**Framed monocrystalline solar panel (N-type cells)**

**Who needs it and why**
- Installers connect rows of these panels to one inverter, on roofs and ground racks.
- Two people carry and fix a panel. It then works unattended for 25 years.

**Goals**
- At least 380 W under standard test conditions.
- No larger than 1900 x 1250 mm and no heavier than 25 kg.
- At most 45 V open circuit at 25 °C, and at most 15 A at peak power, to suit the inverters.
- With one cell fully shaded, at least half the output remains.
- The leads reach the next panel, long side to long side, across a gap of up to 30 mm.
- A 100 N tug on a lead does not reach the joints inside.

**Loads and environment**
- IEC 61215: 5400 Pa of snow on the front, 2400 Pa of wind from the rear.
- -40 to +85 °C, sun, rain and frost.
- Electrical enclosures and mated connectors to IP68.
- IEC 61730, class II, 1500 V DC: live parts at least 10.4 mm from the edge of their insulation.

**What it fits**
- Two flat-topped rack beams that run under the panel's full width. Their spacing can be set from 1000 to 1300 mm.
- M8 bolts with ISO 7089 washers, or clamps for frames 35 mm deep.
- An M4 earth lug, with at most 0.1 ohm to every exposed part of the frame.
- IEC 62852 locking connectors with a 4 mm pin, on 4 mm² solar cable: female on the positive lead, male on the negative.

**Making**
- 500,000 a year, in a solar panel factory.
- There is tooling for one frame profile only.
- The presses take small parts, not sheets the size of the panel.

**Design reasoning**

### What the limits leave open

Snow puts 5400 Pa x 1.722 m x 1.134 m = 10.5 kN on the panel I arrive at. Wind pulls with 4.7 kN, or 1.2 kN a bolt. The size limit caps the cells, the inverter sets how they are joined, and the mass limit decides what covers them.

I start from a bought half cell, 182 x 91 mm, that gives 4.15 W at 0.615 V.

| Choice | Taken | Alternative | Why it loses |
|---|---|---|---|
| Cell count | 108, in 6 columns of 18 | 120, in columns of 20 | 186 mm longer: 1908 mm |
| | | 96, in columns of 16 | 382 W, almost no margin |
| Cell format | half cells | 54 whole cells | wire loss rises from about 4.4 to 18 W |
| Circuit | 54 in series, 2 in parallel | 108 in series | about 78 V open circuit |
| Rear cover | polyester film | 2 mm glass front and rear | about 25.5 kg |
| Outlets | three small boxes | one central box | each lead needs about 475 mm even when pulled straight; outer ribbons must pass the inner ones in a 7 mm gap |

The wire loss is 6.6² A² x 1.4 mΩ / 3, on two faces of 108 cells. Whole cells double both current and wire length, on half as many cells.

### Shade and the three loops

Each half of the panel has six strings of nine cells. An end ribbon joins neighbouring strings into a loop, so both ends of every loop return to the middle. There the upper and lower halves meet in parallel.

Three such pairs of loops in series each get a bypass diode. If one cell is shaded, one pair drops out and about two thirds of the power remains. With the row of panels at full current, two sections would leave slightly less than half, after the diode's drop.

### Current through the laminate

Sixteen 0.3 mm wires run from the front of each cell to the rear of the next. They change level in the 2 mm gap. The strings' end leads also step 0.5 mm sideways, so leads from the two halves pass on the centre ribbons with 0.7 mm between them.

Ribbons are 4 x 0.4 mm. Cells and ribbons stay 12.5 mm from the glass edge all round.

### Holding glass in a frame

The 3.2 mm glass, two 0.5 mm films and 0.3 mm backsheet make 4.5 mm. They sit in a 5.5 mm groove with 0.5 mm of silicone on each face. The lip overlaps the glass by 7.5 mm.

The glass edge has 1.1 mm of room. Over 60 K of cooling the long rail shrinks 14e-6 x 1722 x 60 = 1.4 mm more than the glass, or 0.7 mm at each end.

All four rails share one hollow section, 35 mm deep, with a 30 mm rear flange. Its section modulus is about 1370 mm³.

I set the bolts 1180 mm apart. If the rails share the snow along 45° lines, the long rail then bends alike at the bolts (253 Nm) and mid-span (256 Nm). The worst stress is about 195 MPa, at the slots. The short rail carries 328 Nm, or 239 MPa, against a yield of 240 MPa.

The frame alone therefore has no margin. The rack beams must provide it: the backsheet starts 27.8 mm in front of them and should land on them under heavy snow.

### Corners without screws

An aluminium key is pressed into both mitred rails, 0.1 mm oversize in width and height. The rails' inner walls are then punched 0.8 mm in behind two teeth of each leg. The freshly sheared edges lock the corner and touch the bare key, which carries the earth connection past the anodising.

### Boxes on the rear

Ribbon tails rise through the backsheet, fold onto terminals and are soldered from above. Potting reaches 14.5 mm above the box's underside, 6.2 mm over the highest live metal. Lids end 27.2 mm behind the panel's front face, inside the 35 mm frame.

This insulation keeps people away from up to 1500 V, and its sealed paths set two sizes. From the terminals across to the box wall and up to the potting's rim is 10.8 mm; potting 2 mm lower would leave about 9 mm. From the crimp to open air at the cable outlet is 11 mm, in a box 118 mm long; a 110 mm box would leave 7 mm. The centre box has no outlet and could be shorter, but at the same length it takes the same lid.

In each cable box a rubber bush seals the cable. A welded clamp grips it through the bush, so that a tug bypasses the crimp.

### Pieces, materials and processes

| Piece | Material | Process and what it asks |
|---|---|---|
| Wires, leads | tinned copper, 0.3 mm | cranked and cut from the spool; steps fit the gaps |
| Ribbons | tinned copper strip | cut and bent; 0.6 mm inside radius |
| Encapsulant | clear EPDM film | cut from the roll, as it is too long for the press |
| Backsheet | white polyester film | the same; round-ended slots |
| Rails | aluminium 6061-T6, anodised | one extrusion die; mitred, then pierced |
| Keys | aluminium 6061-T6, bare | slices of an extrusion; one section throughout |
| Boxes, lids, clamps | flame-retardant PC | injection moulded; 2 mm nominal walls, drafted |
| Terminals | copper, 0.8 mm, tinned | stamped; cable barrels left open for crimping |
| Bushes | EPDM | cut from tube |
| Edge seal, box beds | silicone | dispensed; cures in place |
| Potting | silicone gel | poured level |
| Label | polyester film | die-cut |

Bought parts are the tempered glass, cells, positioning tape, 30 A diodes, solar cable and connectors.

### Order of assembly

1. Solder cells and wires into strings.
2. Lay glass, front film and strings. Solder the ribbons and tape the strings.
3. Add rear film and backsheet over the upright tails, then laminate at 150 °C under vacuum.
4. Run silicone into the grooves. Push on the long rails, then the short rails with their keys, and stake the corners.
5. Fit terminals and diodes into the boxes. Fit the bushes, crimp the cables and weld the clamps.
6. Bed the boxes, fold and solder the tails, pot, and snap on the lids.
7. Flash-test, check insulation and earthing, and label.

### Check against the brief

| Target | Verdict |
|---|---|
| 380 W | met: 108 x 4.15 = 448 W, less about 6 W in copper and 2% in glass and film; rated 430 W |
| 1900 x 1250 mm | met: 1722 x 1134 mm |
| 25 kg | met: glass 15.5, films 2.2, backsheet 0.8, frame and keys 2.8, cells 0.5, rest 0.7 = 22.5 kg, as the specification states |
| 45 V, 15 A | met: about 39 V and 13.2 A |
| Half output in shade | met: about 65% |
| Lead reach | met: 300 mm each; the clamps of neighbouring panels are 298 mm apart at the widest gap |
| 100 N tug | to be tested |
| 5400 Pa snow | not shown: whether the pane lands on the beams before the short rails yield must be worked out, then tested on both beams; if it lands too late, the rails need thicker walls |
| 2400 Pa wind | to be tested; I estimate about 150 MPa in the short rails |
| -40 to +85 °C, sun, rain, frost, 25 years | to be tested; 5 mm holes drain the rails |
| IP68 | to be tested |
| 10.4 mm to the edge | met round the laminate: 12.5 mm; in the boxes only as drawn: 10.8 mm from the terminals to the potting's rim and 11 mm from crimp to open air at the cable outlets. Potting 0.4 mm lower or a crimp 0.6 mm further out uses this up, so both tolerances must be worked out; class II voltage test to be run |
| Beams and M8 bolts | met: 1180 mm spacing, within 1000 to 1300 mm; 9 x 14 mm slots |
| 35 mm clamps | met: 35 mm deep |
| Earth path, 0.1 ohm | to be tested; each long rail has a 4.2 mm hole for the lug |
| Connectors and cable | met with bought parts |
| 500,000 a year | not shown: a panel every 63 s round the clock; cycle and cure times must be worked out |
| One frame profile, small presses | met for rails and sheets; whether the keys' own section can be bought in is to be asked |

**Weak spots**
- The snow rating depends on the beams. Without them to land on, the bending pane loads the short rails more than the 45° lines assume, and I expect them to yield from about 3500 Pa.
- A conducting diode gives off about 6 W. On a panel at 75 °C I estimate 140 °C at the diode and 115 °C at the plastic posts; at the brief's 85 °C, about 10 °C more. PC softens near there, so its grade and the diode's rating must be checked before a long hot test; if either falls short, the terminals must grow to shed more heat.
- A panel with a failed cell or diode is exchanged whole, because the cells are laminated in and the diodes potted.

design.py (build123d, millimetres) builds the pieces and their assembly, and ends with product, the parts list, where each made piece names the folder of its shop programs. Its other words: joins: how the copies of a body hold; order: each copy with the way it comes from, and how far; stands: false if it is held, hung or bolted down; mounted: what a wall, door or bench holds; carries: the load of its use; yearly: how many are made in a year; spec: the ratings, loads, sizes and flows of such a product; harnesses: wires and cables with their ends, holds and runs, cut to length.

FILE: design.py
"""Framed N-type solar panel: 108 half cells, 54 in series and 2 in parallel, 430 W."""
from math import hypot, pi, radians, tan

from build123d import *


# Panel axes: X across, Y down the length, Z from the front of the frame to the rear.
LENGTH, WIDTH = 1722, 1134
DEPTH = 35  # for 35 mm module clamps

# Cells and their wires
CELL_W, CELL_H, CELL_CORNER = 182, 91, 7.5  # half an M10 wafer
CELL_T = 0.13
COLUMNS, ROWS = 6, 9  # of each half
GAP, CENTRE_GAP = 2, 7
WIRES, WIRE_PITCH = 16, 10.7  # on the busbars of a standard 16-busbar M10 cell, symmetric about its middle
WIRE_D = 0.3
WIRE_LAP = 88  # soldered length on a cell
LEAD_SET = 0.5  # the leads' free ends step aside, so that the two halves pass each other on the centre ribbons
CRANK_ANGLE, CRANK_R, CRANK_L = 30, 0.45, 1.5
RIBBON_W, RIBBON_T, RIBBON_R = 4, 0.4, 0.8
END_GAP = 2.5  # from cell to end ribbon; strings are laid from the middle, so their scatter falls here
RIBBON_REACH = 83  # from the middle of a string
PITCH_X, PITCH_Y = CELL_W + GAP, CELL_H + GAP
STRING_L = ROWS * PITCH_Y - GAP
STRING_Y = (STRING_L + CENTRE_GAP) / 2
END_RIBBON_Y = STRING_Y + STRING_L / 2 + END_GAP + RIBBON_W / 2
LEAD_REACH = (CENTRE_GAP + RIBBON_W) / 2  # from the cell's edge right across a centre ribbon
WIRE_FRONT, WIRE_REAR = -WIRE_D / 2, CELL_T + WIRE_D / 2
RIBBON_LEG = (LEAD_REACH - CRANK_L / 2, LEAD_SET, WIRE_FRONT)  # each leg: its length, and x and z from the front busbar
CELL_WIRE_LEGS = (WIRE_LAP + GAP / 2, 0, WIRE_FRONT), (WIRE_LAP + GAP / 2, 0, WIRE_REAR)
REAR_LEAD_LEGS = RIBBON_LEG, (WIRE_LAP + CRANK_L / 2, 0, WIRE_REAR)
FRONT_LEAD_LEGS = (WIRE_LAP + CRANK_L / 2, 0, WIRE_FRONT), RIBBON_LEG
END_RIBBON_L = PITCH_X + 2 * RIBBON_REACH

# Laminate
GLASS_INSET, GLASS_T = 3.5, 3.2
FILM_T, BACKSHEET_T = 0.5, 0.3
SLIT, TAIL_SLOT = (6, 8), (22, 10)  # for the tails, in rear film and backsheet
TAPE, TAPE_T, TAPE_ROWS = (20, 8), 0.05, (1, 7)
LABEL, LABEL_R, LABEL_T, LABEL_Y = (140, 60), 3, 0.1, -680
# Films and backsheet are really laid 5 oversize all round, and trimmed to the glass after lamination
PANE = (WIDTH - 2 * GLASS_INSET, LENGTH - 2 * GLASS_INSET)

# Frame
LIP_W = 11
LIP_T, LIP_FLAT, LIP_TIP = 2.2, 6, 1.2  # flat for the clamps, then bevelled to shed water
GROOVE_WALL, OUTER_WALL, INNER_WALL, SHELF_T = 2.4, 1.5, 1.2, 2.4
FLANGE_W, FLANGE_T, CAVITY_W, RAIL_R = 30, 1.6, 8.8, 0.5
SEAL_T, RECESS, RECESS_INSET = 0.5, (4, 0.8), 5.5
SLOT, SLOT_INSET = (14, 9), 20.5  # for M8 bolts with ISO 7089 washers
SLOT_SPAN = 1180  # span and overhangs bend the rail alike
EARTH_D = 4.2  # for an M4 earth lug
DRAIN_D, DRAIN_FROM_END = 5, 44
KEY_SPINE, KEY_GRIP, KEY_R, KEY_CHAMFER = 6.4, 0.1, 0.2, 1.5
KEY_TEETH, TOOTH_PITCH, TOOTH_LAND = 4, 7, 1
BEAD_R = 0.5  # two beads in the cavity line the key up in depth
STAKES, STAKE_L, STAKE_W, STAKE_DEPTH = 2, 4.5, 10, 0.8  # at each end of a rail
BODY_W = OUTER_WALL + CAVITY_W + INNER_WALL
CAVITY_INSET = OUTER_WALL + CAVITY_W / 2
DRAIN_INSETS = (CAVITY_INSET, BODY_W + 2 * RAIL_R + DRAIN_D / 2)  # cavity; trough of the flange
SLOT_PLACES = [(side * SLOT_SPAN / 2, SLOT_INSET) for side in (-1, 1)]
KEY_W = CAVITY_W + KEY_GRIP
KEY_LEG = KEY_W + KEY_TEETH * TOOTH_PITCH
TOOTH_FLANKS = [KEY_W + n * TOOTH_PITCH for n in range(KEY_TEETH)]

# Depth of each layer's front face
Z_GLASS = LIP_T + SEAL_T
Z_FILM = Z_GLASS + GLASS_T
Z_REAR_FILM = Z_FILM + FILM_T
Z_CELL = Z_REAR_FILM - CELL_T / 2  # the films are drawn as cut, and really melt round cells, wires and ribbons
Z_BACKSHEET = Z_REAR_FILM + FILM_T
Z_REAR = Z_BACKSHEET + BACKSHEET_T
Z_SHELF = Z_REAR + SEAL_T
Z_CAVITY = Z_SHELF + SHELF_T
Z_FLANGE = DEPTH - FLANGE_T
Z_KEY = (Z_CAVITY + Z_FLANGE) / 2
KEY_H = Z_FLANGE - Z_CAVITY - 2 * BEAD_R + KEY_GRIP

# Junction boxes; heights count from the underside of the box
BOX_L, BOX_W, BOX_H, BOX_R, WALL, DRAFT = 118, 30, 17, 4, 2, 1  # long enough to seal 11 from crimp to open air
WINDOW, WINDOW_R, POTTING_H = (26, 14), 2, 14.5
BED_T, BED_OPENING = 1, (34, 18)
FOOT_D, FOOT_PITCH = 2, (90, 18)  # four feet keep the bed's thickness
POST_X, POST_PITCH, POST_D, STUD_D, HEAD_D, HEAD_H = 27, 9, 3.4, 2, 3.6, 1
CATCH_PITCH, BARB_W, BARB_OUT, BARB_H = 60, 4.5, 0.9, 3
STIRRUP_W, STIRRUP_T, STIRRUP_BAR, PLAY = 10, 1.8, 2, 0.2
GUARD_T, GUARD_H, GUARD_PITCH = 1.4, 9, 12  # ribs that keep a fingernail from the stirrups
LID_EAVE, LID_LIP_T, LID_LIP_H = 2.4, 1.2, 1.5
CABLE_D, CABLE_L = 6, 300  # 4 mm2 solar cable to EN 50618
BUSH_D, BUSH_L, BUSH_FROM, OUTLET_D = 9, 20, 55, 8.3  # the outlet squeezes the bush's wall by a fifth
SADDLE_L, SADDLE_W, PEG_D, PEG_H, PEG_PITCH = 12, 22, 2, 1.8, 17
RIB_R, RIB_H, RIB_PITCH = 1, 0.3, 5
RIDGE_L, RIDGE_H, RIDGE_Y = 10, 0.3, 6  # energy directors of the clamp's weld
TERMINAL_T, TERMINAL_R, TERMINAL_Z = 0.8, 0.7, 5.5
PLATE_FROM, PLATE_TO, PLATE_W, FOLD_FROM = 9, 41, 18, 15
TAIL_X, TAIL_FOLD = 6.5, 8
CRIMP_FROM, CRIMP_TO, NECK_W, WING_H = 42.5, 48, 4.5, 3.9
CRIMP_W, CRIMP_H, CRIMP_R, CRIMP_TUCK = 5, 2.8, 1, 0.7  # closes the strands to 3 mm2
ANVIL_WINDOW = (9, 10)  # under the barrel, for the crimping tool
DIODE, DIODE_LEADS, DIODE_Y = (10, 8, 4), (28, 5, 0.6), 6.5
PLATE_TOP = TERMINAL_Z + TERMINAL_T
CABLE_Z = TERMINAL_Z + CRIMP_H / 2
CRIMP_X = (CRIMP_FROM + CRIMP_TO) / 2
STIRRUP_DROP = BOX_H - CABLE_Z + PLAY
SADDLE_X = (BOX_L + SADDLE_L) / 2 + PLAY
BOX_PITCH = 2 * PITCH_X
Z_RIBBON = Z_CELL + RIBBON_T / 2
Z_BOX = Z_REAR + BED_T
TAIL_H = Z_BOX + PLATE_TOP + RIBBON_T / 2 - Z_RIBBON
OUTER_RIBBON_END = PITCH_X / 2 + RIBBON_REACH

# Locking PV connectors with a 4 mm pin, IEC 62852: PV female on the positive lead, PV male on the negative
PLUG_D, PLUG_WAIST, COLLAR_L = 18.8, 15, 6
NUT_L, NUT_R, NUT_FLUTES, NUT_FLUTE_D = 18, 4, 6, 2.5
FEMALE_L, BARREL, STEP = 36, (8, 22.5), (9.2, 4.5)
MALE_L, SLEEVE_D, MOUTH, BORE = 56, 12, (9.7, 5), (8.1, 23)
LATCH_X, LATCH_W, LATCH_T, LATCH_L, LATCH_BARB = 7.2, 3, 1, 13, 0.7
KEEPER_X, KEEPER_GAP, KEEPER_L = 6.2, 2.1, 10  # the male's windows for the latches
CONTACT_D, CONTACT_SETBACK, PIN_D, PIN_L = 5, 1.5, 4, 9.5
ORING_BORE, ORING_CORD, ORING_GROOVE = 7.3, 1.5, 2
PLUG_X, PLUG_Y, PLUG_Z = 501, 268, 19  # where the leads hang
ORING_Z = FEMALE_L + STEP[1] / 2

ON_FLOOR = (Align.CENTER, Align.CENTER, Align.MIN)
FROM_LEFT = (Align.MIN, Align.CENTER)
FROM_CORNER = (Align.MIN, Align.MIN)

# Each string is positive at its +Y end, and every second one is turned round.
STRINGS = [Pos((column - (COLUMNS - 1) / 2) * PITCH_X, half * STRING_Y) * Rot(Z=180 * (column + (half < 0)))
           for half in (-1, 1) for column in range(COLUMNS)]
CELLS = [string * place for string in STRINGS for place in GridLocations(0, PITCH_Y, 1, ROWS)]
END_RIBBONS = GridLocations(BOX_PITCH, 2 * END_RIBBON_Y, COLUMNS // 2, 2).locations
BOXES = [Pos(-BOX_PITCH, 0) * Rot(Z=180), Pos(0, 0), Pos(BOX_PITCH, 0)]  # negative, centre, positive
TAPED_CELLS = [(n * ROWS + row, (n + 2) * ROWS - 1 - row) for n in range(len(STRINGS)) if (n + 1) % COLUMNS for row in TAPE_ROWS]
TAPES = [Pos(PITCH_X / 2, 0) * CELLS[left] for left, _ in TAPED_CELLS]
SLITS = [box * Pos(side * TAIL_X, 0) for box in BOXES for side in (-1, 1)]
LONG_SIDES = [Rot(Z=turn) * Pos(0, -WIDTH / 2) for turn in (-90, 90)]  # left, right
SHORT_SIDES = [Rot(Z=turn) * Pos(0, -LENGTH / 2) for turn in (0, 180)]  # top, bottom
POSTS = GridLocations(2 * POST_X, POST_PITCH, 2, 2).locations
FEET = GridLocations(*FOOT_PITCH, 2, 2).locations
DIODE_SEAT = Pos(0, DIODE_Y, PLATE_TOP)
BUSH_SEAT = Pos(BUSH_FROM, 0, CABLE_Z)
CLAMP_SEAT = Pos(SADDLE_X, 0, CABLE_Z)


def make_glass():
    with BuildPart() as glass:
        Box(*PANE, GLASS_T, align=ON_FLOOR)
    return glass.part


def make_solar_cell():
    with BuildPart() as cell:
        with BuildSketch() as outline:
            Rectangle(CELL_W, CELL_H)
            chamfer(outline.vertices().group_by(Axis.Y)[-1], CELL_CORNER)
        extrude(amount=CELL_T)
    return cell.part


def make_front_encapsulant():
    with BuildPart() as film:
        Box(*PANE, FILM_T, align=ON_FLOOR)
    return film.part


def make_rear_encapsulant():
    with BuildPart() as film:
        with BuildSketch():
            Rectangle(*PANE)
            with Locations(SLITS):
                Rectangle(*SLIT, mode=Mode.SUBTRACT)
        extrude(amount=FILM_T)
    return film.part


def make_backsheet():
    with BuildPart() as sheet:
        with BuildSketch():
            Rectangle(*PANE)
            with Locations(BOXES):
                SlotOverall(*TAIL_SLOT, mode=Mode.SUBTRACT)
        extrude(amount=BACKSHEET_T)
    return sheet.part


def make_string_tape():
    with BuildPart() as tape:
        Box(*TAPE, TAPE_T, align=ON_FLOOR)
    return tape.part


def make_rating_label():
    with BuildPart() as label:
        with BuildSketch():
            RectangleRounded(*LABEL, LABEL_R)
        extrude(amount=LABEL_T)
    return label.part


def crank_path(first_leg, second_leg):
    """Centre line of a wire that steps from its first leg to its second at Y = 0."""
    (before, x0, z0), (after, x1, z1) = first_leg, second_leg
    run = hypot(x1 - x0, z1 - z0) / tan(radians(CRANK_ANGLE)) / 2
    return [(x0, -before, z0), (x0, -run, z0), (x1, run, z1), (x1, after, z1)]


def cranked_wire(legs):
    path = crank_path(*legs)
    with BuildPart() as wire:
        with BuildLine():
            FilletPolyline(path, radius=CRANK_R)
        with BuildSketch(Plane(path[0], z_dir=(0, 1, 0))):
            Circle(WIRE_D / 2)
        sweep()
    return wire.part


def make_cell_wire():
    return cranked_wire(CELL_WIRE_LEGS)


def make_rear_lead():
    return cranked_wire(REAR_LEAD_LEGS)


def make_front_lead():
    return cranked_wire(FRONT_LEAD_LEGS)


def make_end_ribbon():
    with BuildPart() as ribbon:
        Box(END_RIBBON_L, RIBBON_W, RIBBON_T)
    return ribbon.part


def outer_ribbon_path(folded):
    """The tail stands upright until its box is on, and is then folded onto the terminal."""
    tip = [(TAIL_X + TAIL_FOLD, 0, TAIL_H), (TAIL_X, 0, TAIL_H)]
    upright = [(TAIL_X, 0, TAIL_H + TAIL_FOLD - (2 - pi / 2) * RIBBON_R)]
    return (tip if folded else upright) + [(TAIL_X, 0, 0), (OUTER_RIBBON_END, 0, 0)]


def inner_ribbon_path(folded):
    tail = outer_ribbon_path(folded)[:-1]
    return tail + [(BOX_PITCH - x, y, z) for x, y, z in tail[::-1]]


def tailed_ribbon(path):
    with BuildPart() as ribbon:
        with BuildLine():
            FilletPolyline(path, radius=RIBBON_R)
        with BuildSketch(Plane(path[0], x_dir=(0, 1, 0), z_dir=Vector(path[1]) - Vector(path[0]))):
            Rectangle(RIBBON_W, RIBBON_T)
        sweep()
    return ribbon.part


def make_outer_ribbon(folded=True):
    return tailed_ribbon(outer_ribbon_path(folded))


def make_inner_ribbon(folded=True):
    return tailed_ribbon(inner_ribbon_path(folded))


def rail_section():
    """Lip, glass groove, hollow body and rear flange; x runs inward and y to the rear."""
    with BuildSketch() as section:
        Polygon((0, 0), (LIP_FLAT, 0), (LIP_W, LIP_T - LIP_TIP), (LIP_W, LIP_T), (GROOVE_WALL, LIP_T), (GROOVE_WALL, Z_SHELF),
                (BODY_W, Z_SHELF), (BODY_W, Z_FLANGE), (FLANGE_W, Z_FLANGE), (FLANGE_W, DEPTH), (0, DEPTH), align=None)
        with Locations((OUTER_WALL, Z_CAVITY)):
            Rectangle(CAVITY_W, Z_FLANGE - Z_CAVITY, align=FROM_CORNER, mode=Mode.SUBTRACT)
        fillet(section.vertices(), RAIL_R)
        with Locations((CAVITY_INSET, Z_CAVITY), (CAVITY_INSET, Z_FLANGE)):
            Circle(BEAD_R)
        with Locations((RECESS_INSET, Z_SHELF)):  # takes surplus silicone
            SlotOverall(*RECESS, mode=Mode.SUBTRACT)
    return section.sketch


def mitred(section, length):
    with BuildPart() as bar:
        extrude(Plane.YZ * section, length / 2, both=True)
        for end in (-1, 1):
            split(bisect_by=Plane((end * length / 2, 0, 0), z_dir=(-end, -1, 0)))
    return bar.part


def drain_places(length):
    return [(end * (length / 2 - DRAIN_FROM_END), inset) for end in (-1, 1) for inset in DRAIN_INSETS]


def stake_wedges(length, inset):
    with BuildSketch(Plane.XY.offset(Z_KEY)) as wedges:
        with Locations([(length / 2 - OUTER_WALL - flank, inset) for flank in TOOTH_FLANKS[-STAKES:]]):
            Polygon((0, 0), (0, -STAKE_DEPTH), (STAKE_L, 0), align=None)
        mirror(about=Plane.YZ)
    return wedges.sketch


def plain_rail(length, staked):
    """The inner wall is punched in behind the keys' teeth: its sheared, bare edges lock the corners and bond them for earthing."""
    with BuildPart() as rail:
        add(mitred(rail_section(), length))
        with Locations((0, 0, DEPTH)), Locations(drain_places(length)):
            Hole(DRAIN_D / 2, FLANGE_T + RAIL_R + BEAD_R)
        if staked:
            extrude(stake_wedges(length, BODY_W - INNER_WALL), STAKE_W / 2, both=True)
            extrude(stake_wedges(length, BODY_W), STAKE_W / 2, both=True, mode=Mode.SUBTRACT)
    return rail.part


def make_short_rail(staked=True):
    return plain_rail(WIDTH, staked)


def make_long_rail(staked=True):
    with BuildPart() as rail:
        add(plain_rail(LENGTH, staked))
        with BuildSketch(Plane.XY.offset(Z_FLANGE)):
            with Locations(SLOT_PLACES):
                SlotOverall(*SLOT)
            with Locations((0, SLOT_INSET)):
                Circle(EARTH_D / 2)
        extrude(amount=FLANGE_T, mode=Mode.SUBTRACT)
    return rail.part


def seal_section():
    """The silicone that fills the groove round the laminate's edge."""
    with BuildSketch() as section:
        with Locations((GROOVE_WALL, LIP_T)):
            Rectangle(LIP_W - RAIL_R - GROOVE_WALL, Z_SHELF - LIP_T, align=FROM_CORNER)
        fillet(section.vertices().group_by(Axis.X)[0], RAIL_R)
        with Locations((RECESS_INSET, Z_SHELF)):
            SlotOverall(*RECESS)
        with Locations((GLASS_INSET, Z_GLASS)):
            Rectangle(LIP_W, Z_REAR - Z_GLASS, align=FROM_CORNER, mode=Mode.SUBTRACT)
    return section.sketch


def make_edge_seal():
    """The four wet beads run together at the mitres and cure as one ring."""
    with BuildPart() as seal:
        for sides, length in ((LONG_SIDES, LENGTH), (SHORT_SIDES, WIDTH)):
            with Locations(sides):
                add(mitred(seal_section(), length))
    return seal.part


def key_section():
    """Two legs with stout saw teeth, whose square flanks face the corner."""
    with BuildSketch() as section:
        Polygon((0, 0), (KEY_LEG, 0), (KEY_LEG, KEY_SPINE), (KEY_W, KEY_SPINE), (KEY_W, KEY_W), align=None)
        with Locations([(flank, 0) for flank in TOOTH_FLANKS]):
            Polygon((0, KEY_SPINE), (TOOTH_PITCH, KEY_SPINE), (TOOTH_LAND, KEY_W), (0, KEY_W), align=None)
        chamfer(section.vertices().sort_by_distance((KEY_LEG, 0, 0))[0], KEY_CHAMFER)
        mirror(about=Plane((0, 0, 0), z_dir=(1, -1, 0)))
        chamfer(section.vertices().sort_by_distance((0, 0, 0))[0], KEY_CHAMFER)
        fillet(section.vertices(), KEY_R)
    return section.sketch


def make_corner_key():
    with BuildPart() as key:
        extrude(key_section(), KEY_H / 2, both=True)
    return key.part


def box_room(top):
    """The inside of a box, from its floor to the height top."""
    with BuildPart() as room:
        with BuildSketch(Plane.XY.offset(WALL)):
            RectangleRounded(BOX_L - 2 * WALL, BOX_W - 2 * WALL, BOX_R - WALL)
        extrude(amount=top - WALL, taper=-DRAFT)
        fillet(room.edges().group_by(Axis.Z)[0], WALL / 2)
    return room.part


def saddle():
    """A flanged half tube that lies over the bush."""
    with BuildPart() as half:
        with BuildSketch(Plane.YZ) as section:
            Circle(OUTLET_D / 2 + WALL)
            Rectangle(SADDLE_W, 2 * WALL)
            fillet(section.vertices().sort_by_distance((0, 0, 0))[:4], WALL / 2)
            Circle(OUTLET_D / 2, mode=Mode.SUBTRACT)
        extrude(amount=SADDLE_L / 2, both=True)
        split(bisect_by=Plane.XY)
    return half.part


def post(staked=True):
    """Carries a terminal, over which its stud is heat-staked into a head."""
    head = HEAD_D if staked else STUD_D
    with BuildPart() as stud:
        with BuildSketch(Plane.XY.offset(TERMINAL_Z)):
            Circle(POST_D / 2)
        extrude(amount=WALL - TERMINAL_Z, taper=-DRAFT)
        with Locations((0, 0, TERMINAL_Z)):
            Cylinder(STUD_D / 2, TERMINAL_T, align=ON_FLOOR)
        with BuildSketch(Plane.XY.offset(PLATE_TOP)):
            Circle(head / 2)
        extrude(amount=HEAD_H * (HEAD_D / head) ** 2, taper=DRAFT)
    return stud.part


def foot():
    with BuildPart() as pip:
        with BuildSketch():
            Circle(FOOT_D / 2)
        extrude(amount=-BED_T, taper=DRAFT)
    return pip.part


def anvil_window():
    with BuildPart() as window:
        with BuildSketch(), Locations((CRIMP_X, 0)):
            RectangleRounded(*ANVIL_WINDOW, WINDOW_R)
        extrude(amount=WALL)
    return window.part


def outlet():
    """The bush's seat in the end wall and along the saddle."""
    with BuildPart() as way:
        with BuildSketch(Plane.YZ.offset(BUSH_FROM)), Locations((0, CABLE_Z)):
            Circle(OUTLET_D / 2)
        extrude(amount=BOX_L, taper=-DRAFT / 2)
    return way.part


def make_centre_box(staked=True):
    with BuildPart() as box:
        with BuildSketch(Plane.XY.offset(CABLE_Z)) as waist:
            RectangleRounded(BOX_L, BOX_W, BOX_R)
        extrude(amount=BOX_H - CABLE_Z, taper=DRAFT)
        extrude(waist.sketch, -CABLE_Z, taper=DRAFT)
        fillet(box.edges().group_by(Axis.Z)[0], WALL)
        add(box_room(BOX_H), mode=Mode.SUBTRACT)
        with BuildSketch():
            RectangleRounded(*WINDOW, WINDOW_R)
        extrude(amount=WALL, mode=Mode.SUBTRACT)
        # Ramped barbs for the lid
        with BuildSketch(Plane.YZ.offset(-CATCH_PITCH / 2), Plane.YZ.offset(CATCH_PITCH / 2)):
            with Locations((BOX_W / 2, CABLE_Z)):
                Polygon((-PLAY, 0), (BARB_OUT, 0), (BARB_OUT, BARB_H / 5), (-PLAY, BARB_H), align=None)
            mirror(about=Plane.YZ)
        extrude(amount=BARB_W / 2, both=True)
        with BuildSketch(Plane.XY.offset(CABLE_Z)), GridLocations(CATCH_PITCH, BOX_W + STIRRUP_T, 2, 2):
            with GridLocations(GUARD_PITCH, 0, 2, 1):
                Rectangle(GUARD_T, STIRRUP_T + 4 * PLAY)
        extrude(amount=GUARD_H / 2, both=True, taper=DRAFT)
        with Locations(POSTS):
            add(post(staked))
        with Locations(FEET):
            add(foot())
    return box.part


def make_cable_box(staked=True):
    with BuildPart() as box:
        add(make_centre_box(staked))
        with Locations(Pos(SADDLE_X - 2 * PLAY, 0, CABLE_Z) * Rot(X=180)):
            add(saddle())
        with Locations((SADDLE_X, 0, CABLE_Z)), GridLocations(0, PEG_PITCH, 1, 2):
            Hole((PEG_D + PLAY) / 2)
        add([outlet(), anvil_window()], mode=Mode.SUBTRACT)
    return box.part


def make_cable_bush():
    """Seals the cable in the end wall, pads it under the clamp and eases its bend; drawn unsqueezed."""
    with BuildPart() as bush:
        with BuildSketch(Plane.YZ):
            Circle(BUSH_D / 2)
            Circle(CABLE_D / 2, mode=Mode.SUBTRACT)
        extrude(amount=BUSH_L)
    return bush.part


def make_cable_clamp():
    with BuildPart() as clamp:
        with BuildSketch(), GridLocations(RIB_PITCH, 0, 2, 1), Locations((0, OUTLET_D / 2 - RIB_H + RIB_R)):
            Circle(RIB_R)
        revolve(axis=Axis.X, revolution_arc=180)
        add(saddle())
        # The ridges are drawn as moulded, and really melt away in the weld
        with BuildSketch(Plane.YZ), GridLocations(2 * RIDGE_Y, 0, 2, 1):
            Polygon((-RIDGE_H, 0), (0, -RIDGE_H), (RIDGE_H, 0), align=None)
        extrude(amount=RIDGE_L / 2, both=True)
        with Locations((0, 0, -PEG_H)), GridLocations(0, PEG_PITCH, 1, 2):
            Cylinder(PEG_D / 2, PEG_H, align=ON_FLOOR)
    return clamp.part


def stirrup_windows():
    """Open at the top, so that the lid needs no slides."""
    with BuildPart() as windows:
        with BuildSketch(Plane.XY.offset(WALL)), GridLocations(CATCH_PITCH, BOX_W + 2 * STIRRUP_T, 2, 2):
            Rectangle(STIRRUP_W - 2 * STIRRUP_BAR, 2 * STIRRUP_T)
        extrude(amount=-WALL - STIRRUP_DROP, taper=DRAFT)
    return windows.part


def make_lid():
    with BuildPart() as lid:
        with BuildSketch():
            RectangleRounded(BOX_L + 2 * LID_EAVE, BOX_W + 2 * LID_EAVE, BOX_R + LID_EAVE)
        extrude(amount=WALL, taper=DRAFT)
        fillet(lid.edges().group_by(Axis.Z)[-1], WALL / 2)
        with BuildSketch() as lip:
            RectangleRounded(BOX_L - 2 * WALL, BOX_W - 2 * WALL, BOX_R - WALL)
            offset(lip.sketch, -LID_LIP_T, mode=Mode.SUBTRACT)
        extrude(amount=-LID_LIP_H)
        fillet(lid.faces().sort_by_distance((0, 0, 0))[0].edges(), WALL / 4)
        with BuildSketch(), GridLocations(CATCH_PITCH, BOX_W + 2 * PLAY + STIRRUP_T, 2, 2):
            Rectangle(STIRRUP_W, STIRRUP_T)
        extrude(amount=-STIRRUP_DROP - STIRRUP_BAR, taper=DRAFT / 2)
        add(stirrup_windows(), mode=Mode.SUBTRACT)
    return lid.part


def make_box_bed():
    with BuildPart() as bed:
        with BuildSketch():
            RectangleRounded(BOX_L, BOX_W, BOX_R)
            RectangleRounded(*BED_OPENING, WINDOW_R, mode=Mode.SUBTRACT)
            with Locations(FEET):
                Circle(FOOT_D / 2, mode=Mode.SUBTRACT)
        extrude(amount=BED_T)
    return bed.part


def make_terminal():
    """A plate on which tail and diode are soldered from above, with folded edges that lead heat to the floor."""
    middle, radius = TERMINAL_Z + TERMINAL_T / 2, TERMINAL_R + TERMINAL_T / 2
    fold = PLATE_W / 2 + TERMINAL_T + radius
    with BuildPart() as terminal:
        with BuildSketch(Plane.XY.offset(TERMINAL_Z)), Locations((PLATE_FROM, 0)):
            Rectangle(PLATE_TO - PLATE_FROM, PLATE_W, align=FROM_LEFT)
        extrude(amount=TERMINAL_T)
        with BuildLine(Plane.YZ.offset(FOLD_FROM)):
            FilletPolyline((-fold, WALL), (-fold, middle), (fold, middle), (fold, WALL), radius=radius)
        with BuildSketch(Plane((FOLD_FROM, -fold, WALL))):
            Rectangle(PLATE_TO - FOLD_FROM, TERMINAL_T, align=FROM_LEFT)
        sweep()
        with Locations(POSTS[2:]):
            Hole((STUD_D + PLAY) / 2)
    return terminal.part


def make_diode():
    """The cathode is the +X lead."""
    with BuildPart() as diode:
        Box(*DIODE)
        Box(*DIODE_LEADS, align=ON_FLOOR)
    return diode.part


def barrel_section(crimped):
    """An open U as stamped; a B once its wings are rolled into the strands."""
    with BuildSketch() as section:
        if crimped:
            RectangleRounded(CRIMP_W, CRIMP_H, CRIMP_R)
            RectangleRounded(CRIMP_W - 2 * TERMINAL_T, CRIMP_H - 2 * TERMINAL_T, CRIMP_R - TERMINAL_T, mode=Mode.SUBTRACT)
            with Locations((0, CRIMP_H / 2 - TERMINAL_T)):
                RectangleRounded(2 * TERMINAL_T, 2 * CRIMP_TUCK, TERMINAL_T / 2)
            with Locations((0, CRIMP_H / 2)):
                Rectangle(TERMINAL_T / 2, TERMINAL_T / 2, rotation=45, mode=Mode.SUBTRACT)
        else:
            with Locations((0, WING_H - CRIMP_H / 2)):
                RectangleRounded(NECK_W + 2 * (TERMINAL_R + TERMINAL_T), 2 * WING_H, TERMINAL_R + TERMINAL_T)
                RectangleRounded(NECK_W + 2 * TERMINAL_R, 2 * (WING_H - TERMINAL_T), TERMINAL_R, mode=Mode.SUBTRACT)
                Rectangle(PLATE_W, WING_H, align=(Align.CENTER, Align.MIN), mode=Mode.SUBTRACT)
    return section.sketch


def make_cable_terminal(crimped=True):
    """A terminal with a barrel for the 4 mm2 conductor."""
    with BuildPart() as terminal:
        add(make_terminal())
        with BuildSketch(Plane.XY.offset(TERMINAL_Z)), Locations((PLATE_TO, 0)):
            Rectangle(CRIMP_TO - PLATE_TO, NECK_W, align=FROM_LEFT)
        extrude(amount=TERMINAL_T)
        with BuildSketch(Plane.YZ.offset(CRIMP_FROM)), Locations((0, CABLE_Z)):
            add(barrel_section(crimped))
        extrude(amount=CRIMP_TO - CRIMP_FROM)
    return terminal.part


def make_centre_potting():
    """Fills the box, its window, the opening of its bed and the slot in the backsheet."""
    with BuildPart() as potting:
        add(box_room(POTTING_H))
        with BuildSketch():
            RectangleRounded(*WINDOW, WINDOW_R)
        extrude(amount=WALL)
        with BuildSketch():
            RectangleRounded(*BED_OPENING, WINDOW_R)
        extrude(amount=-BED_T)
        with BuildSketch(Plane.XY.offset(-BED_T)):
            SlotOverall(*TAIL_SLOT)
        extrude(amount=-BACKSHEET_T)
        with Locations(POSTS):
            add(post(), mode=Mode.SUBTRACT)
            Cylinder(POST_D / 2, PLATE_TOP, align=ON_FLOOR, mode=Mode.SUBTRACT)
        with PolarLocations(0, 2):
            add(make_terminal(), mode=Mode.SUBTRACT)
            add(Pos(0, 0, Z_RIBBON - Z_BOX) * make_outer_ribbon(), mode=Mode.SUBTRACT)
        add(DIODE_SEAT * make_diode(), mode=Mode.SUBTRACT)
    return potting.part


def make_cable_potting():
    with BuildPart() as potting:
        add([make_centre_potting(), anvil_window()])
        add(make_cable_terminal(), mode=Mode.SUBTRACT)
        with BuildSketch(Plane.YZ.offset(CRIMP_FROM)), Locations((0, CABLE_Z)):
            RectangleRounded(CRIMP_W, CRIMP_H, CRIMP_R)
        extrude(amount=CRIMP_TO - CRIMP_FROM, mode=Mode.SUBTRACT)
        for start, diameter in ((CRIMP_TO, CABLE_D), (BUSH_FROM, BUSH_D)):
            with BuildSketch(Plane.YZ.offset(start)), Locations((0, CABLE_Z)):
                Circle(diameter / 2)
            extrude(amount=BOX_L / 2 - start, mode=Mode.SUBTRACT)
    return potting.part


def plug_body(length):
    """Housing with its fluted gland nut; the cable leaves at Z = 0."""
    # The nut really screws on over a claw ring and a rubber bush
    with BuildPart() as body:
        Cylinder(PLUG_D / 2, NUT_L, align=ON_FLOOR)
        fillet(body.edges().sort_by(Axis.Z)[0], NUT_R)
        with PolarLocations(PLUG_D / 2, NUT_FLUTES):
            Cylinder(NUT_FLUTE_D / 2, NUT_L, align=ON_FLOOR, mode=Mode.SUBTRACT)
        with Locations((0, 0, NUT_L)):
            Cylinder(PLUG_WAIST / 2, length - NUT_L, align=ON_FLOOR)
            Cylinder(CONTACT_D / 2, length - NUT_L, align=ON_FLOOR, mode=Mode.SUBTRACT)
        Cylinder(CABLE_D / 2, NUT_L, align=ON_FLOOR, mode=Mode.SUBTRACT)
    return body.part


def make_female_connector():
    with BuildPart() as plug:
        add(plug_body(FEMALE_L))
        with BuildSketch(Plane.XY.offset(FEMALE_L)):
            SlotOverall(PLUG_D, PLUG_WAIST)
        extrude(amount=-COLLAR_L)
        with Locations((0, 0, FEMALE_L)):
            for diameter, length in (BARREL, STEP):
                Cylinder(diameter / 2, length, align=ON_FLOOR)
        with BuildSketch(Plane.XY.offset(ORING_Z)):
            Circle(MOUTH[0] / 2)
            Circle(ORING_BORE / 2, mode=Mode.SUBTRACT)
        extrude(amount=ORING_GROOVE / 2, both=True, mode=Mode.SUBTRACT)
        with BuildSketch(Plane.XZ):
            with Locations((LATCH_X, FEMALE_L)):
                Polygon((0, 0), (LATCH_T, 0), (LATCH_T, KEEPER_L + PLAY), (LATCH_T + LATCH_BARB, KEEPER_L + PLAY),
                        (LATCH_T / 2, LATCH_L), (0, LATCH_L), align=None)
            mirror(about=Plane.YZ)
        extrude(amount=LATCH_W / 2, both=True)
        Hole(CONTACT_D / 2)
    return plug.part


def make_male_connector():
    with BuildPart() as plug:
        add(plug_body(MALE_L - BORE[1]))
        with BuildSketch(Plane.XY.offset(MALE_L)):
            Circle(SLEEVE_D / 2)
        extrude(amount=-BORE[1])
        with BuildSketch(Plane.XY.offset(MALE_L)):
            SlotOverall(PLUG_D, PLUG_WAIST)
            with PolarLocations(KEEPER_X, 2):
                Rectangle(KEEPER_GAP, LATCH_W + 2 * PLAY, align=FROM_LEFT, mode=Mode.SUBTRACT)
        extrude(amount=-KEEPER_L)
        with Locations((0, 0, MALE_L)):
            for diameter, depth in (MOUTH, BORE):
                Hole(diameter / 2, depth)
    return plug.part


def make_socket_contact():
    length = FEMALE_L + BARREL[1] - CONTACT_SETBACK - NUT_L
    with BuildPart() as contact:
        Cylinder(CONTACT_D / 2, length, align=ON_FLOOR)
        with Locations((0, 0, length)):
            Hole(PIN_D / 2, PIN_L)
    return contact.part


def make_pin_contact():
    shank = MALE_L - BORE[1] - NUT_L
    with BuildPart() as contact:
        Cylinder(CONTACT_D / 2, shank, align=ON_FLOOR)
        Cylinder(PIN_D / 2, shank + PIN_L, align=ON_FLOOR)
        fillet(contact.edges().sort_by(Axis.Z)[-1], PIN_D / 4)
    return contact.part


def make_o_ring():
    with BuildPart() as ring:
        Torus((ORING_BORE + ORING_CORD) / 2, ORING_CORD / 2)
    return ring.part


STAND = Pos(0, 0, LENGTH / 2) * Rot(X=-90)  # upright, the glass toward -y


def layer(depth):
    return STAND * Pos(0, 0, depth)


def wire_places(y, rows=1):
    return [layer(Z_CELL) * string * Pos(0, y) * row * place for string in STRINGS
            for row in GridLocations(0, PITCH_Y, 1, rows) for place in GridLocations(WIRE_PITCH, 0, WIRES, 1)]


def placed(piece, places):
    return [place * piece for place in places]


CORNERS = [layer(Z_KEY) * Pos(x * (WIDTH / 2 - OUTER_WALL), y * (LENGTH / 2 - OUTER_WALL)) * Rot(Z=turn)
           for x, y, turn in ((-1, -1, 0), (1, -1, 90), (-1, 1, 270), (1, 1, 180))]
RIBBON_LAYER = layer(Z_RIBBON)
MINUS_BOX, CENTRE_BOX, PLUS_BOX = ALL_BOXES = layer(Z_BOX) * BOXES
CABLE_BOXES = [MINUS_BOX, PLUS_BOX]
DIODES = [MINUS_BOX * DIODE_SEAT * Rot(Z=180), CENTRE_BOX * DIODE_SEAT, PLUS_BOX * DIODE_SEAT]  # cathodes toward +x
MALE, FEMALE = [layer(PLUG_Z) * Pos(side * PLUG_X, PLUG_Y) * Rot(X=-90) for side in (-1, 1)]

if __name__ == "__main__":
    assembly = Compound(children=[
        layer(Z_GLASS) * make_glass(),  # Glass-1
        layer(Z_FILM) * make_front_encapsulant(),  # Front encapsulant-1
        *placed(make_solar_cell(), layer(Z_CELL) * CELLS),  # Solar cell
        *placed(make_cell_wire(), wire_places(0, rows=ROWS - 1)),  # Cell wire
        *placed(make_front_lead(), wire_places((STRING_L + CRANK_L) / 2)),  # Front lead
        *placed(make_rear_lead(), wire_places(-(STRING_L + CRANK_L) / 2)),  # Rear lead
        *placed(make_string_tape(), layer(Z_CELL + CELL_T) * TAPES),  # String tape
        *placed(make_end_ribbon(), RIBBON_LAYER * END_RIBBONS),  # End ribbon
        *placed(make_outer_ribbon(), RIBBON_LAYER * BOXES[::2]),  # Outer ribbon
        *placed(make_inner_ribbon(), [RIBBON_LAYER * Rot(Z=180), RIBBON_LAYER]),  # Inner ribbon
        layer(Z_REAR_FILM) * make_rear_encapsulant(),  # Rear encapsulant-1
        layer(Z_BACKSHEET) * make_backsheet(),  # Backsheet-1
        *placed(make_long_rail(), STAND * LONG_SIDES),  # Long rail
        *placed(make_short_rail(), STAND * SHORT_SIDES),  # Short rail
        STAND * make_edge_seal(),  # Edge seal-1
        *placed(make_corner_key(), CORNERS),  # Corner key
        *placed(make_box_bed(), layer(Z_REAR) * BOXES),  # Box bed
        CENTRE_BOX * make_centre_box(),  # Centre box-1
        *placed(make_cable_box(), CABLE_BOXES),  # Cable box
        *placed(make_terminal(), [box * Rot(Z=180) for box in ALL_BOXES] + [CENTRE_BOX]),  # Terminal
        *placed(make_cable_terminal(), CABLE_BOXES),  # Cable terminal
        *placed(make_diode(), DIODES),  # Bypass diode
        *placed(make_cable_bush(), [box * BUSH_SEAT for box in CABLE_BOXES]),  # Cable bush
        *placed(make_cable_clamp(), [box * CLAMP_SEAT for box in CABLE_BOXES]),  # Cable clamp
        CENTRE_BOX * make_centre_potting(),  # Centre potting-1
        *placed(make_cable_potting(), CABLE_BOXES),  # Cable potting
        *placed(make_lid(), layer(Z_BOX + BOX_H) * BOXES),  # Lid
        MALE * make_male_connector(),  # Male connector-1
        MALE * Pos(0, 0, NUT_L) * make_pin_contact(),  # Pin contact-1
        FEMALE * make_female_connector(),  # Female connector-1
        FEMALE * Pos(0, 0, NUT_L) * make_socket_contact(),  # Socket contact-1
        FEMALE * Pos(0, 0, ORING_Z) * make_o_ring(),  # O-ring-1
        layer(Z_REAR) * Pos(0, LABEL_Y) * make_rating_label(),  # Rating label-1
    ])


def made(material, finish, *names, **more):
    return {name: {"folder": name.lower().replace(" ", "_"), "material": material, "finish": finish, **more}
            for name in names}


def copies(name, count, batch=0):
    return [f"{name}-{batch * count + n + 1}" for n in range(count)]


def joined(kind, these, *those):
    return [[this, that, kind] for this in these for that in those]


def put(*names, way=(0, 1, 0), travel=30):
    return {"put": names, "from": way, "travel": travel}


def pour(*names):
    return {"put": names, "in_place": "poured"}


def built_aside(name, steps, **move):
    return [{"group": name, "steps": steps}, put("@" + name, **move)]


def string_work(n):
    """The solder joints and the steps of one string, from its negative end to its positive one."""
    half, column = divmod(n, COLUMNS)
    ribbons = [CENTRE_RIBBONS[(column + 1) // 2], f"End ribbon-{column // 2 * 2 + half + 1}"]
    minus, plus = ribbons[::-1] if column % 2 else ribbons
    cells = copies("Solar cell", ROWS, n)
    wires = [copies("Rear lead", WIRES, n), *[copies("Cell wire", WIRES, n * (ROWS - 1) + row) for row in range(ROWS - 1)],
             copies("Front lead", WIRES, n)]
    joints = [joint for row, *ends in zip(wires, [minus, *cells], [*cells, plus]) for joint in joined("solder", ends, *row)]
    steps = [put(*wires[0])]
    for cell, row in zip(cells, wires[1:]):
        steps += [put(cell, way=FRONT), put(*row, way=FRONT)]
    return joints, built_aside(f"string {n + 1}", steps)


def lead(net, n, box, plug, housing, contact):
    """A cable, pushed through its bush into the open barrel and crimped there, from the box to its connector."""
    outward, crimp, bush = box.x_axis.direction, box * Pos(CRIMP_TO, 0, CABLE_Z), f"Cable bush-{n}"
    return {"name": f"Lead {net}", "after": bush,
            "ends": {"box": {"on": f"Cable box-{n}", "drawn": f"Cable terminal-{n}", "by": "crimp",
                             "at": crimp.position, "out": outward},
                     "plug": {"on": contact, "drawn": housing, "by": "MC4", "at": plug.position, "out": UP}},
            "holds": {"clamp": {"by": bush, "after": f"Cable clamp-{n}", "at": (box * CLAMP_SEAT).position, "along": outward}},
            "runs": [["box", SADDLE_X - CRIMP_TO, "clamp", CABLE_L, "plug"]],
            "cables": [{"kind": "1x4 solar cable", "d": CABLE_D, "from": "box", "to": "plug",
                        "cores": [[net, "1", "1", "black", AMPS]]}]}


LEFT, RIGHT, FRONT, UP, DOWN = (-1, 0, 0), (1, 0, 0), (0, -1, 0), (0, 0, 1), (0, 0, -1)
VOLTS, AMPS, SNOW_PA, WIND_PA = 32.56, 13.21, 5400, 2400
CENTRE_RIBBONS = ["Outer ribbon-1", "Inner ribbon-1", "Inner ribbon-2", "Outer ribbon-2"]  # negative to positive
ALL_RIBBONS = CENTRE_RIBBONS + copies("End ribbon", len(END_RIBBONS))

# Laminate, laid up on the glass. Its glue is the two films themselves, melted and cured under vacuum at 150 C
joins = joined("glue", ["Glass-1", "Rear encapsulant-1"], "Front encapsulant-1")
joins += joined("glue", copies("Solar cell", len(CELLS)) + ALL_RIBBONS, "Front encapsulant-1", "Rear encapsulant-1")
joins += joined("glue", ["Backsheet-1"], "Rear encapsulant-1")
joins += [[f"String tape-{n}", f"Solar cell-{cell + 1}", "glue"] for n, pair in enumerate(TAPED_CELLS, 1) for cell in pair]
order = [put("Glass-1"), put("Front encapsulant-1")]
for joints, steps in map(string_work, range(len(STRINGS))):
    joins += joints
    order += steps
order += [put(*ALL_RIBBONS), put(*copies("String tape", len(TAPES))), put("Rear encapsulant-1"), put("Backsheet-1")]

# Frame: the long rails go on first, the short ones bring the keys, and the corners are staked from inside
order += [put("Long rail-1", way=LEFT), put("Long rail-2", way=RIGHT)]
for n, (rail, way) in enumerate(zip(copies("Short rail", 2), (UP, DOWN))):
    steps = [put(rail)]
    for key, long_rail, end in zip(copies("Corner key", 2, n), copies("Long rail", 2), (LEFT, RIGHT)):
        joins += joined("press", [key], rail, long_rail) + joined("stake", [rail, long_rail], key)
        steps.append(put(key, way=end, travel=2 * KEY_LEG))
    order += built_aside(f"keyed rail {n + 1}", steps, way=way, travel=2 * KEY_LEG)
joins += joined("glue", ["Edge seal-1"], *copies("Long rail", 2), *copies("Short rail", 2), "Glass-1", "Backsheet-1")
order.append(pour("Edge seal-1"))  # really run into each groove just before its rail is pressed on

# Junction boxes: fitted out and bedded over the upright tails, which are folded down and soldered; then potted and shut.
# Their glue is the bed and the potting themselves, which go on wet and cure in place
for n, (box, potting, terminals, outlets) in enumerate((
        ("Cable box-1", "Cable potting-1", ["Cable terminal-1", "Terminal-1"], [("Cable bush-1", "Cable clamp-1", LEFT)]),
        ("Centre box-1", "Centre potting-1", ["Terminal-2", "Terminal-4"], []),
        ("Cable box-2", "Cable potting-2", ["Terminal-3", "Cable terminal-2"], [("Cable bush-2", "Cable clamp-2", RIGHT)])), 1):
    bed, diode, lid = f"Box bed-{n}", f"Bypass diode-{n}", f"Lid-{n}"
    joins += joined("stake", [box], *terminals) + joined("solder", [diode], *terminals)
    joins += [[*pair, "solder"] for pair in zip(CENTRE_RIBBONS[n - 1:], terminals)]
    joins += joined("glue", [bed, potting], box, "Backsheet-1") + joined("snap", [lid], box)
    steps = [put(box), *built_aside(f"diode set {n}", [put(*terminals), put(diode)])]
    for bush, clamp, way in outlets:
        joins += [[bush, box, "press"], [clamp, box, "weld"]]  # the weld is ultrasonic
        steps += [put(bush, way=way), put(clamp)]
    order += [pour(bed), *built_aside(f"junction box {n}", steps), pour(potting), put(lid)]
joins += joined("glue", ["Rating label-1"], "Backsheet-1")
# The connectors are really crimped and screwed onto their cables beforehand, and hang by them
order += [put("Male connector-1", "Pin contact-1"), put("Female connector-1", "Socket contact-1", "O-ring-1"), put("Rating label-1")]

COPPER = "copper ETP"
ALUMINIUM = "aluminium 6061-T6"
ENCAPSULANT = "rubber EPDM"
BACKSHEET = "polyester film"
BOX_PLASTIC = "PC V0"
MALE_UNIT = "locking PV cable connector, male, 4 mm pin, 1500 V DC 30 A IP68"
FEMALE_UNIT = "locking PV cable connector, female, 4 mm socket, 1500 V DC 30 A IP68"
product = {
    "name": "N-type solar panel, 108 half cells, 430 W",
    "yearly": 500000,
    "pieces": {
        "Glass": {"bought": f"tempered low-iron solar glass {PANE[1]:g} x {PANE[0]:g} x {GLASS_T}, antireflection coated",
                  "material": "glass", "finish": "clear"},
        "Solar cell": {"bought": "N-type TOPCon half cell 182 x 91, 16 busbars, 25.1 % grade, 0.615 V 4.15 W",
                       "material": "crystal silicon", "finish": "#14181d paint", "grams": 5},
        "String tape": {"bought": "clear PET positioning tape 8 mm", "material": "PET", "finish": "clear"},
        "Bypass diode": {"bought": "Schottky bypass diode 30 A 45 V, flat tinned copper leads", "finish": "black plastic", "grams": 1.5},
        "Male connector": {"bought": MALE_UNIT, "material": "PC V0", "finish": "black plastic"},
        "Pin contact": {"bought": MALE_UNIT, "material": "copper", "finish": "tin"},
        "Female connector": {"bought": FEMALE_UNIT, "material": "PC V0", "finish": "black plastic"},
        "Socket contact": {"bought": FEMALE_UNIT, "material": "copper", "finish": "tin"},
        "O-ring": {"bought": FEMALE_UNIT, "material": "silicone", "finish": "red rubber"},
        **made(ENCAPSULANT, "clear", "Front encapsulant", "Rear encapsulant"),
        **made(BACKSHEET, "white plastic", "Backsheet"),
        **made("polyester film", "white plastic", "Rating label"),
        **made(COPPER, "tin", "Cell wire", "Front lead", "Rear lead", "End ribbon", "Terminal"),
        **made(COPPER, "tin", "Outer ribbon", "Inner ribbon", "Cable terminal", set=True),
        **made(ALUMINIUM, "anodised aluminium", "Long rail", "Short rail", set=True),
        **made(ALUMINIUM, "aluminium", "Corner key"),
        **made("silicone", "white rubber", "Edge seal", "Box bed"),  # one-part RTV adhesive
        **made("rubber EPDM", "black rubber", "Cable bush"),
        **made("silicone gel", "white rubber", "Centre potting", "Cable potting"),
        **made(BOX_PLASTIC, "black plastic", "Centre box", "Cable box", set=True),
        **made(BOX_PLASTIC, "black plastic", "Lid", "Cable clamp"),
    },
    "joins": joins,
    "order": order,
    "harnesses": [lead("PV-", 1, MINUS_BOX, MALE, "Male connector-1", "Pin contact-1"),
                  lead("PV+", 2, PLUS_BOX, FEMALE, "Female connector-1", "Socket contact-1")],
    "stands": False,
    # Bolted at the four slots to two cross beams, on which the backsheet also lands under heavy snow
    "mounted": copies("Long rail", 2),
    "carries": [{"on": ["Glass-1"], "newtons": round(pascals * LENGTH * WIDTH / 1e6), "way": way}
                for pascals, way in ((SNOW_PA, (0, 1, 0)), (WIND_PA, FRONT))],
    "spec": {"size": [WIDTH, DEPTH, LENGTH], "grams": 22500, "volts": VOLTS, "amps": AMPS, "watts": 430, "ka": 0.01364, "ip": "IP68",
             "mates": [["Female connector-1", "PV female", (FEMALE * Pos(0, 0, FEMALE_L)).position, DOWN],
                       ["Male connector-1", "PV male", (MALE * Pos(0, 0, MALE_L)).position, DOWN],
                       *[[rail, face] for rail in copies("Long rail", 2) for face in ("mounting slots", "earth point")]]},
}
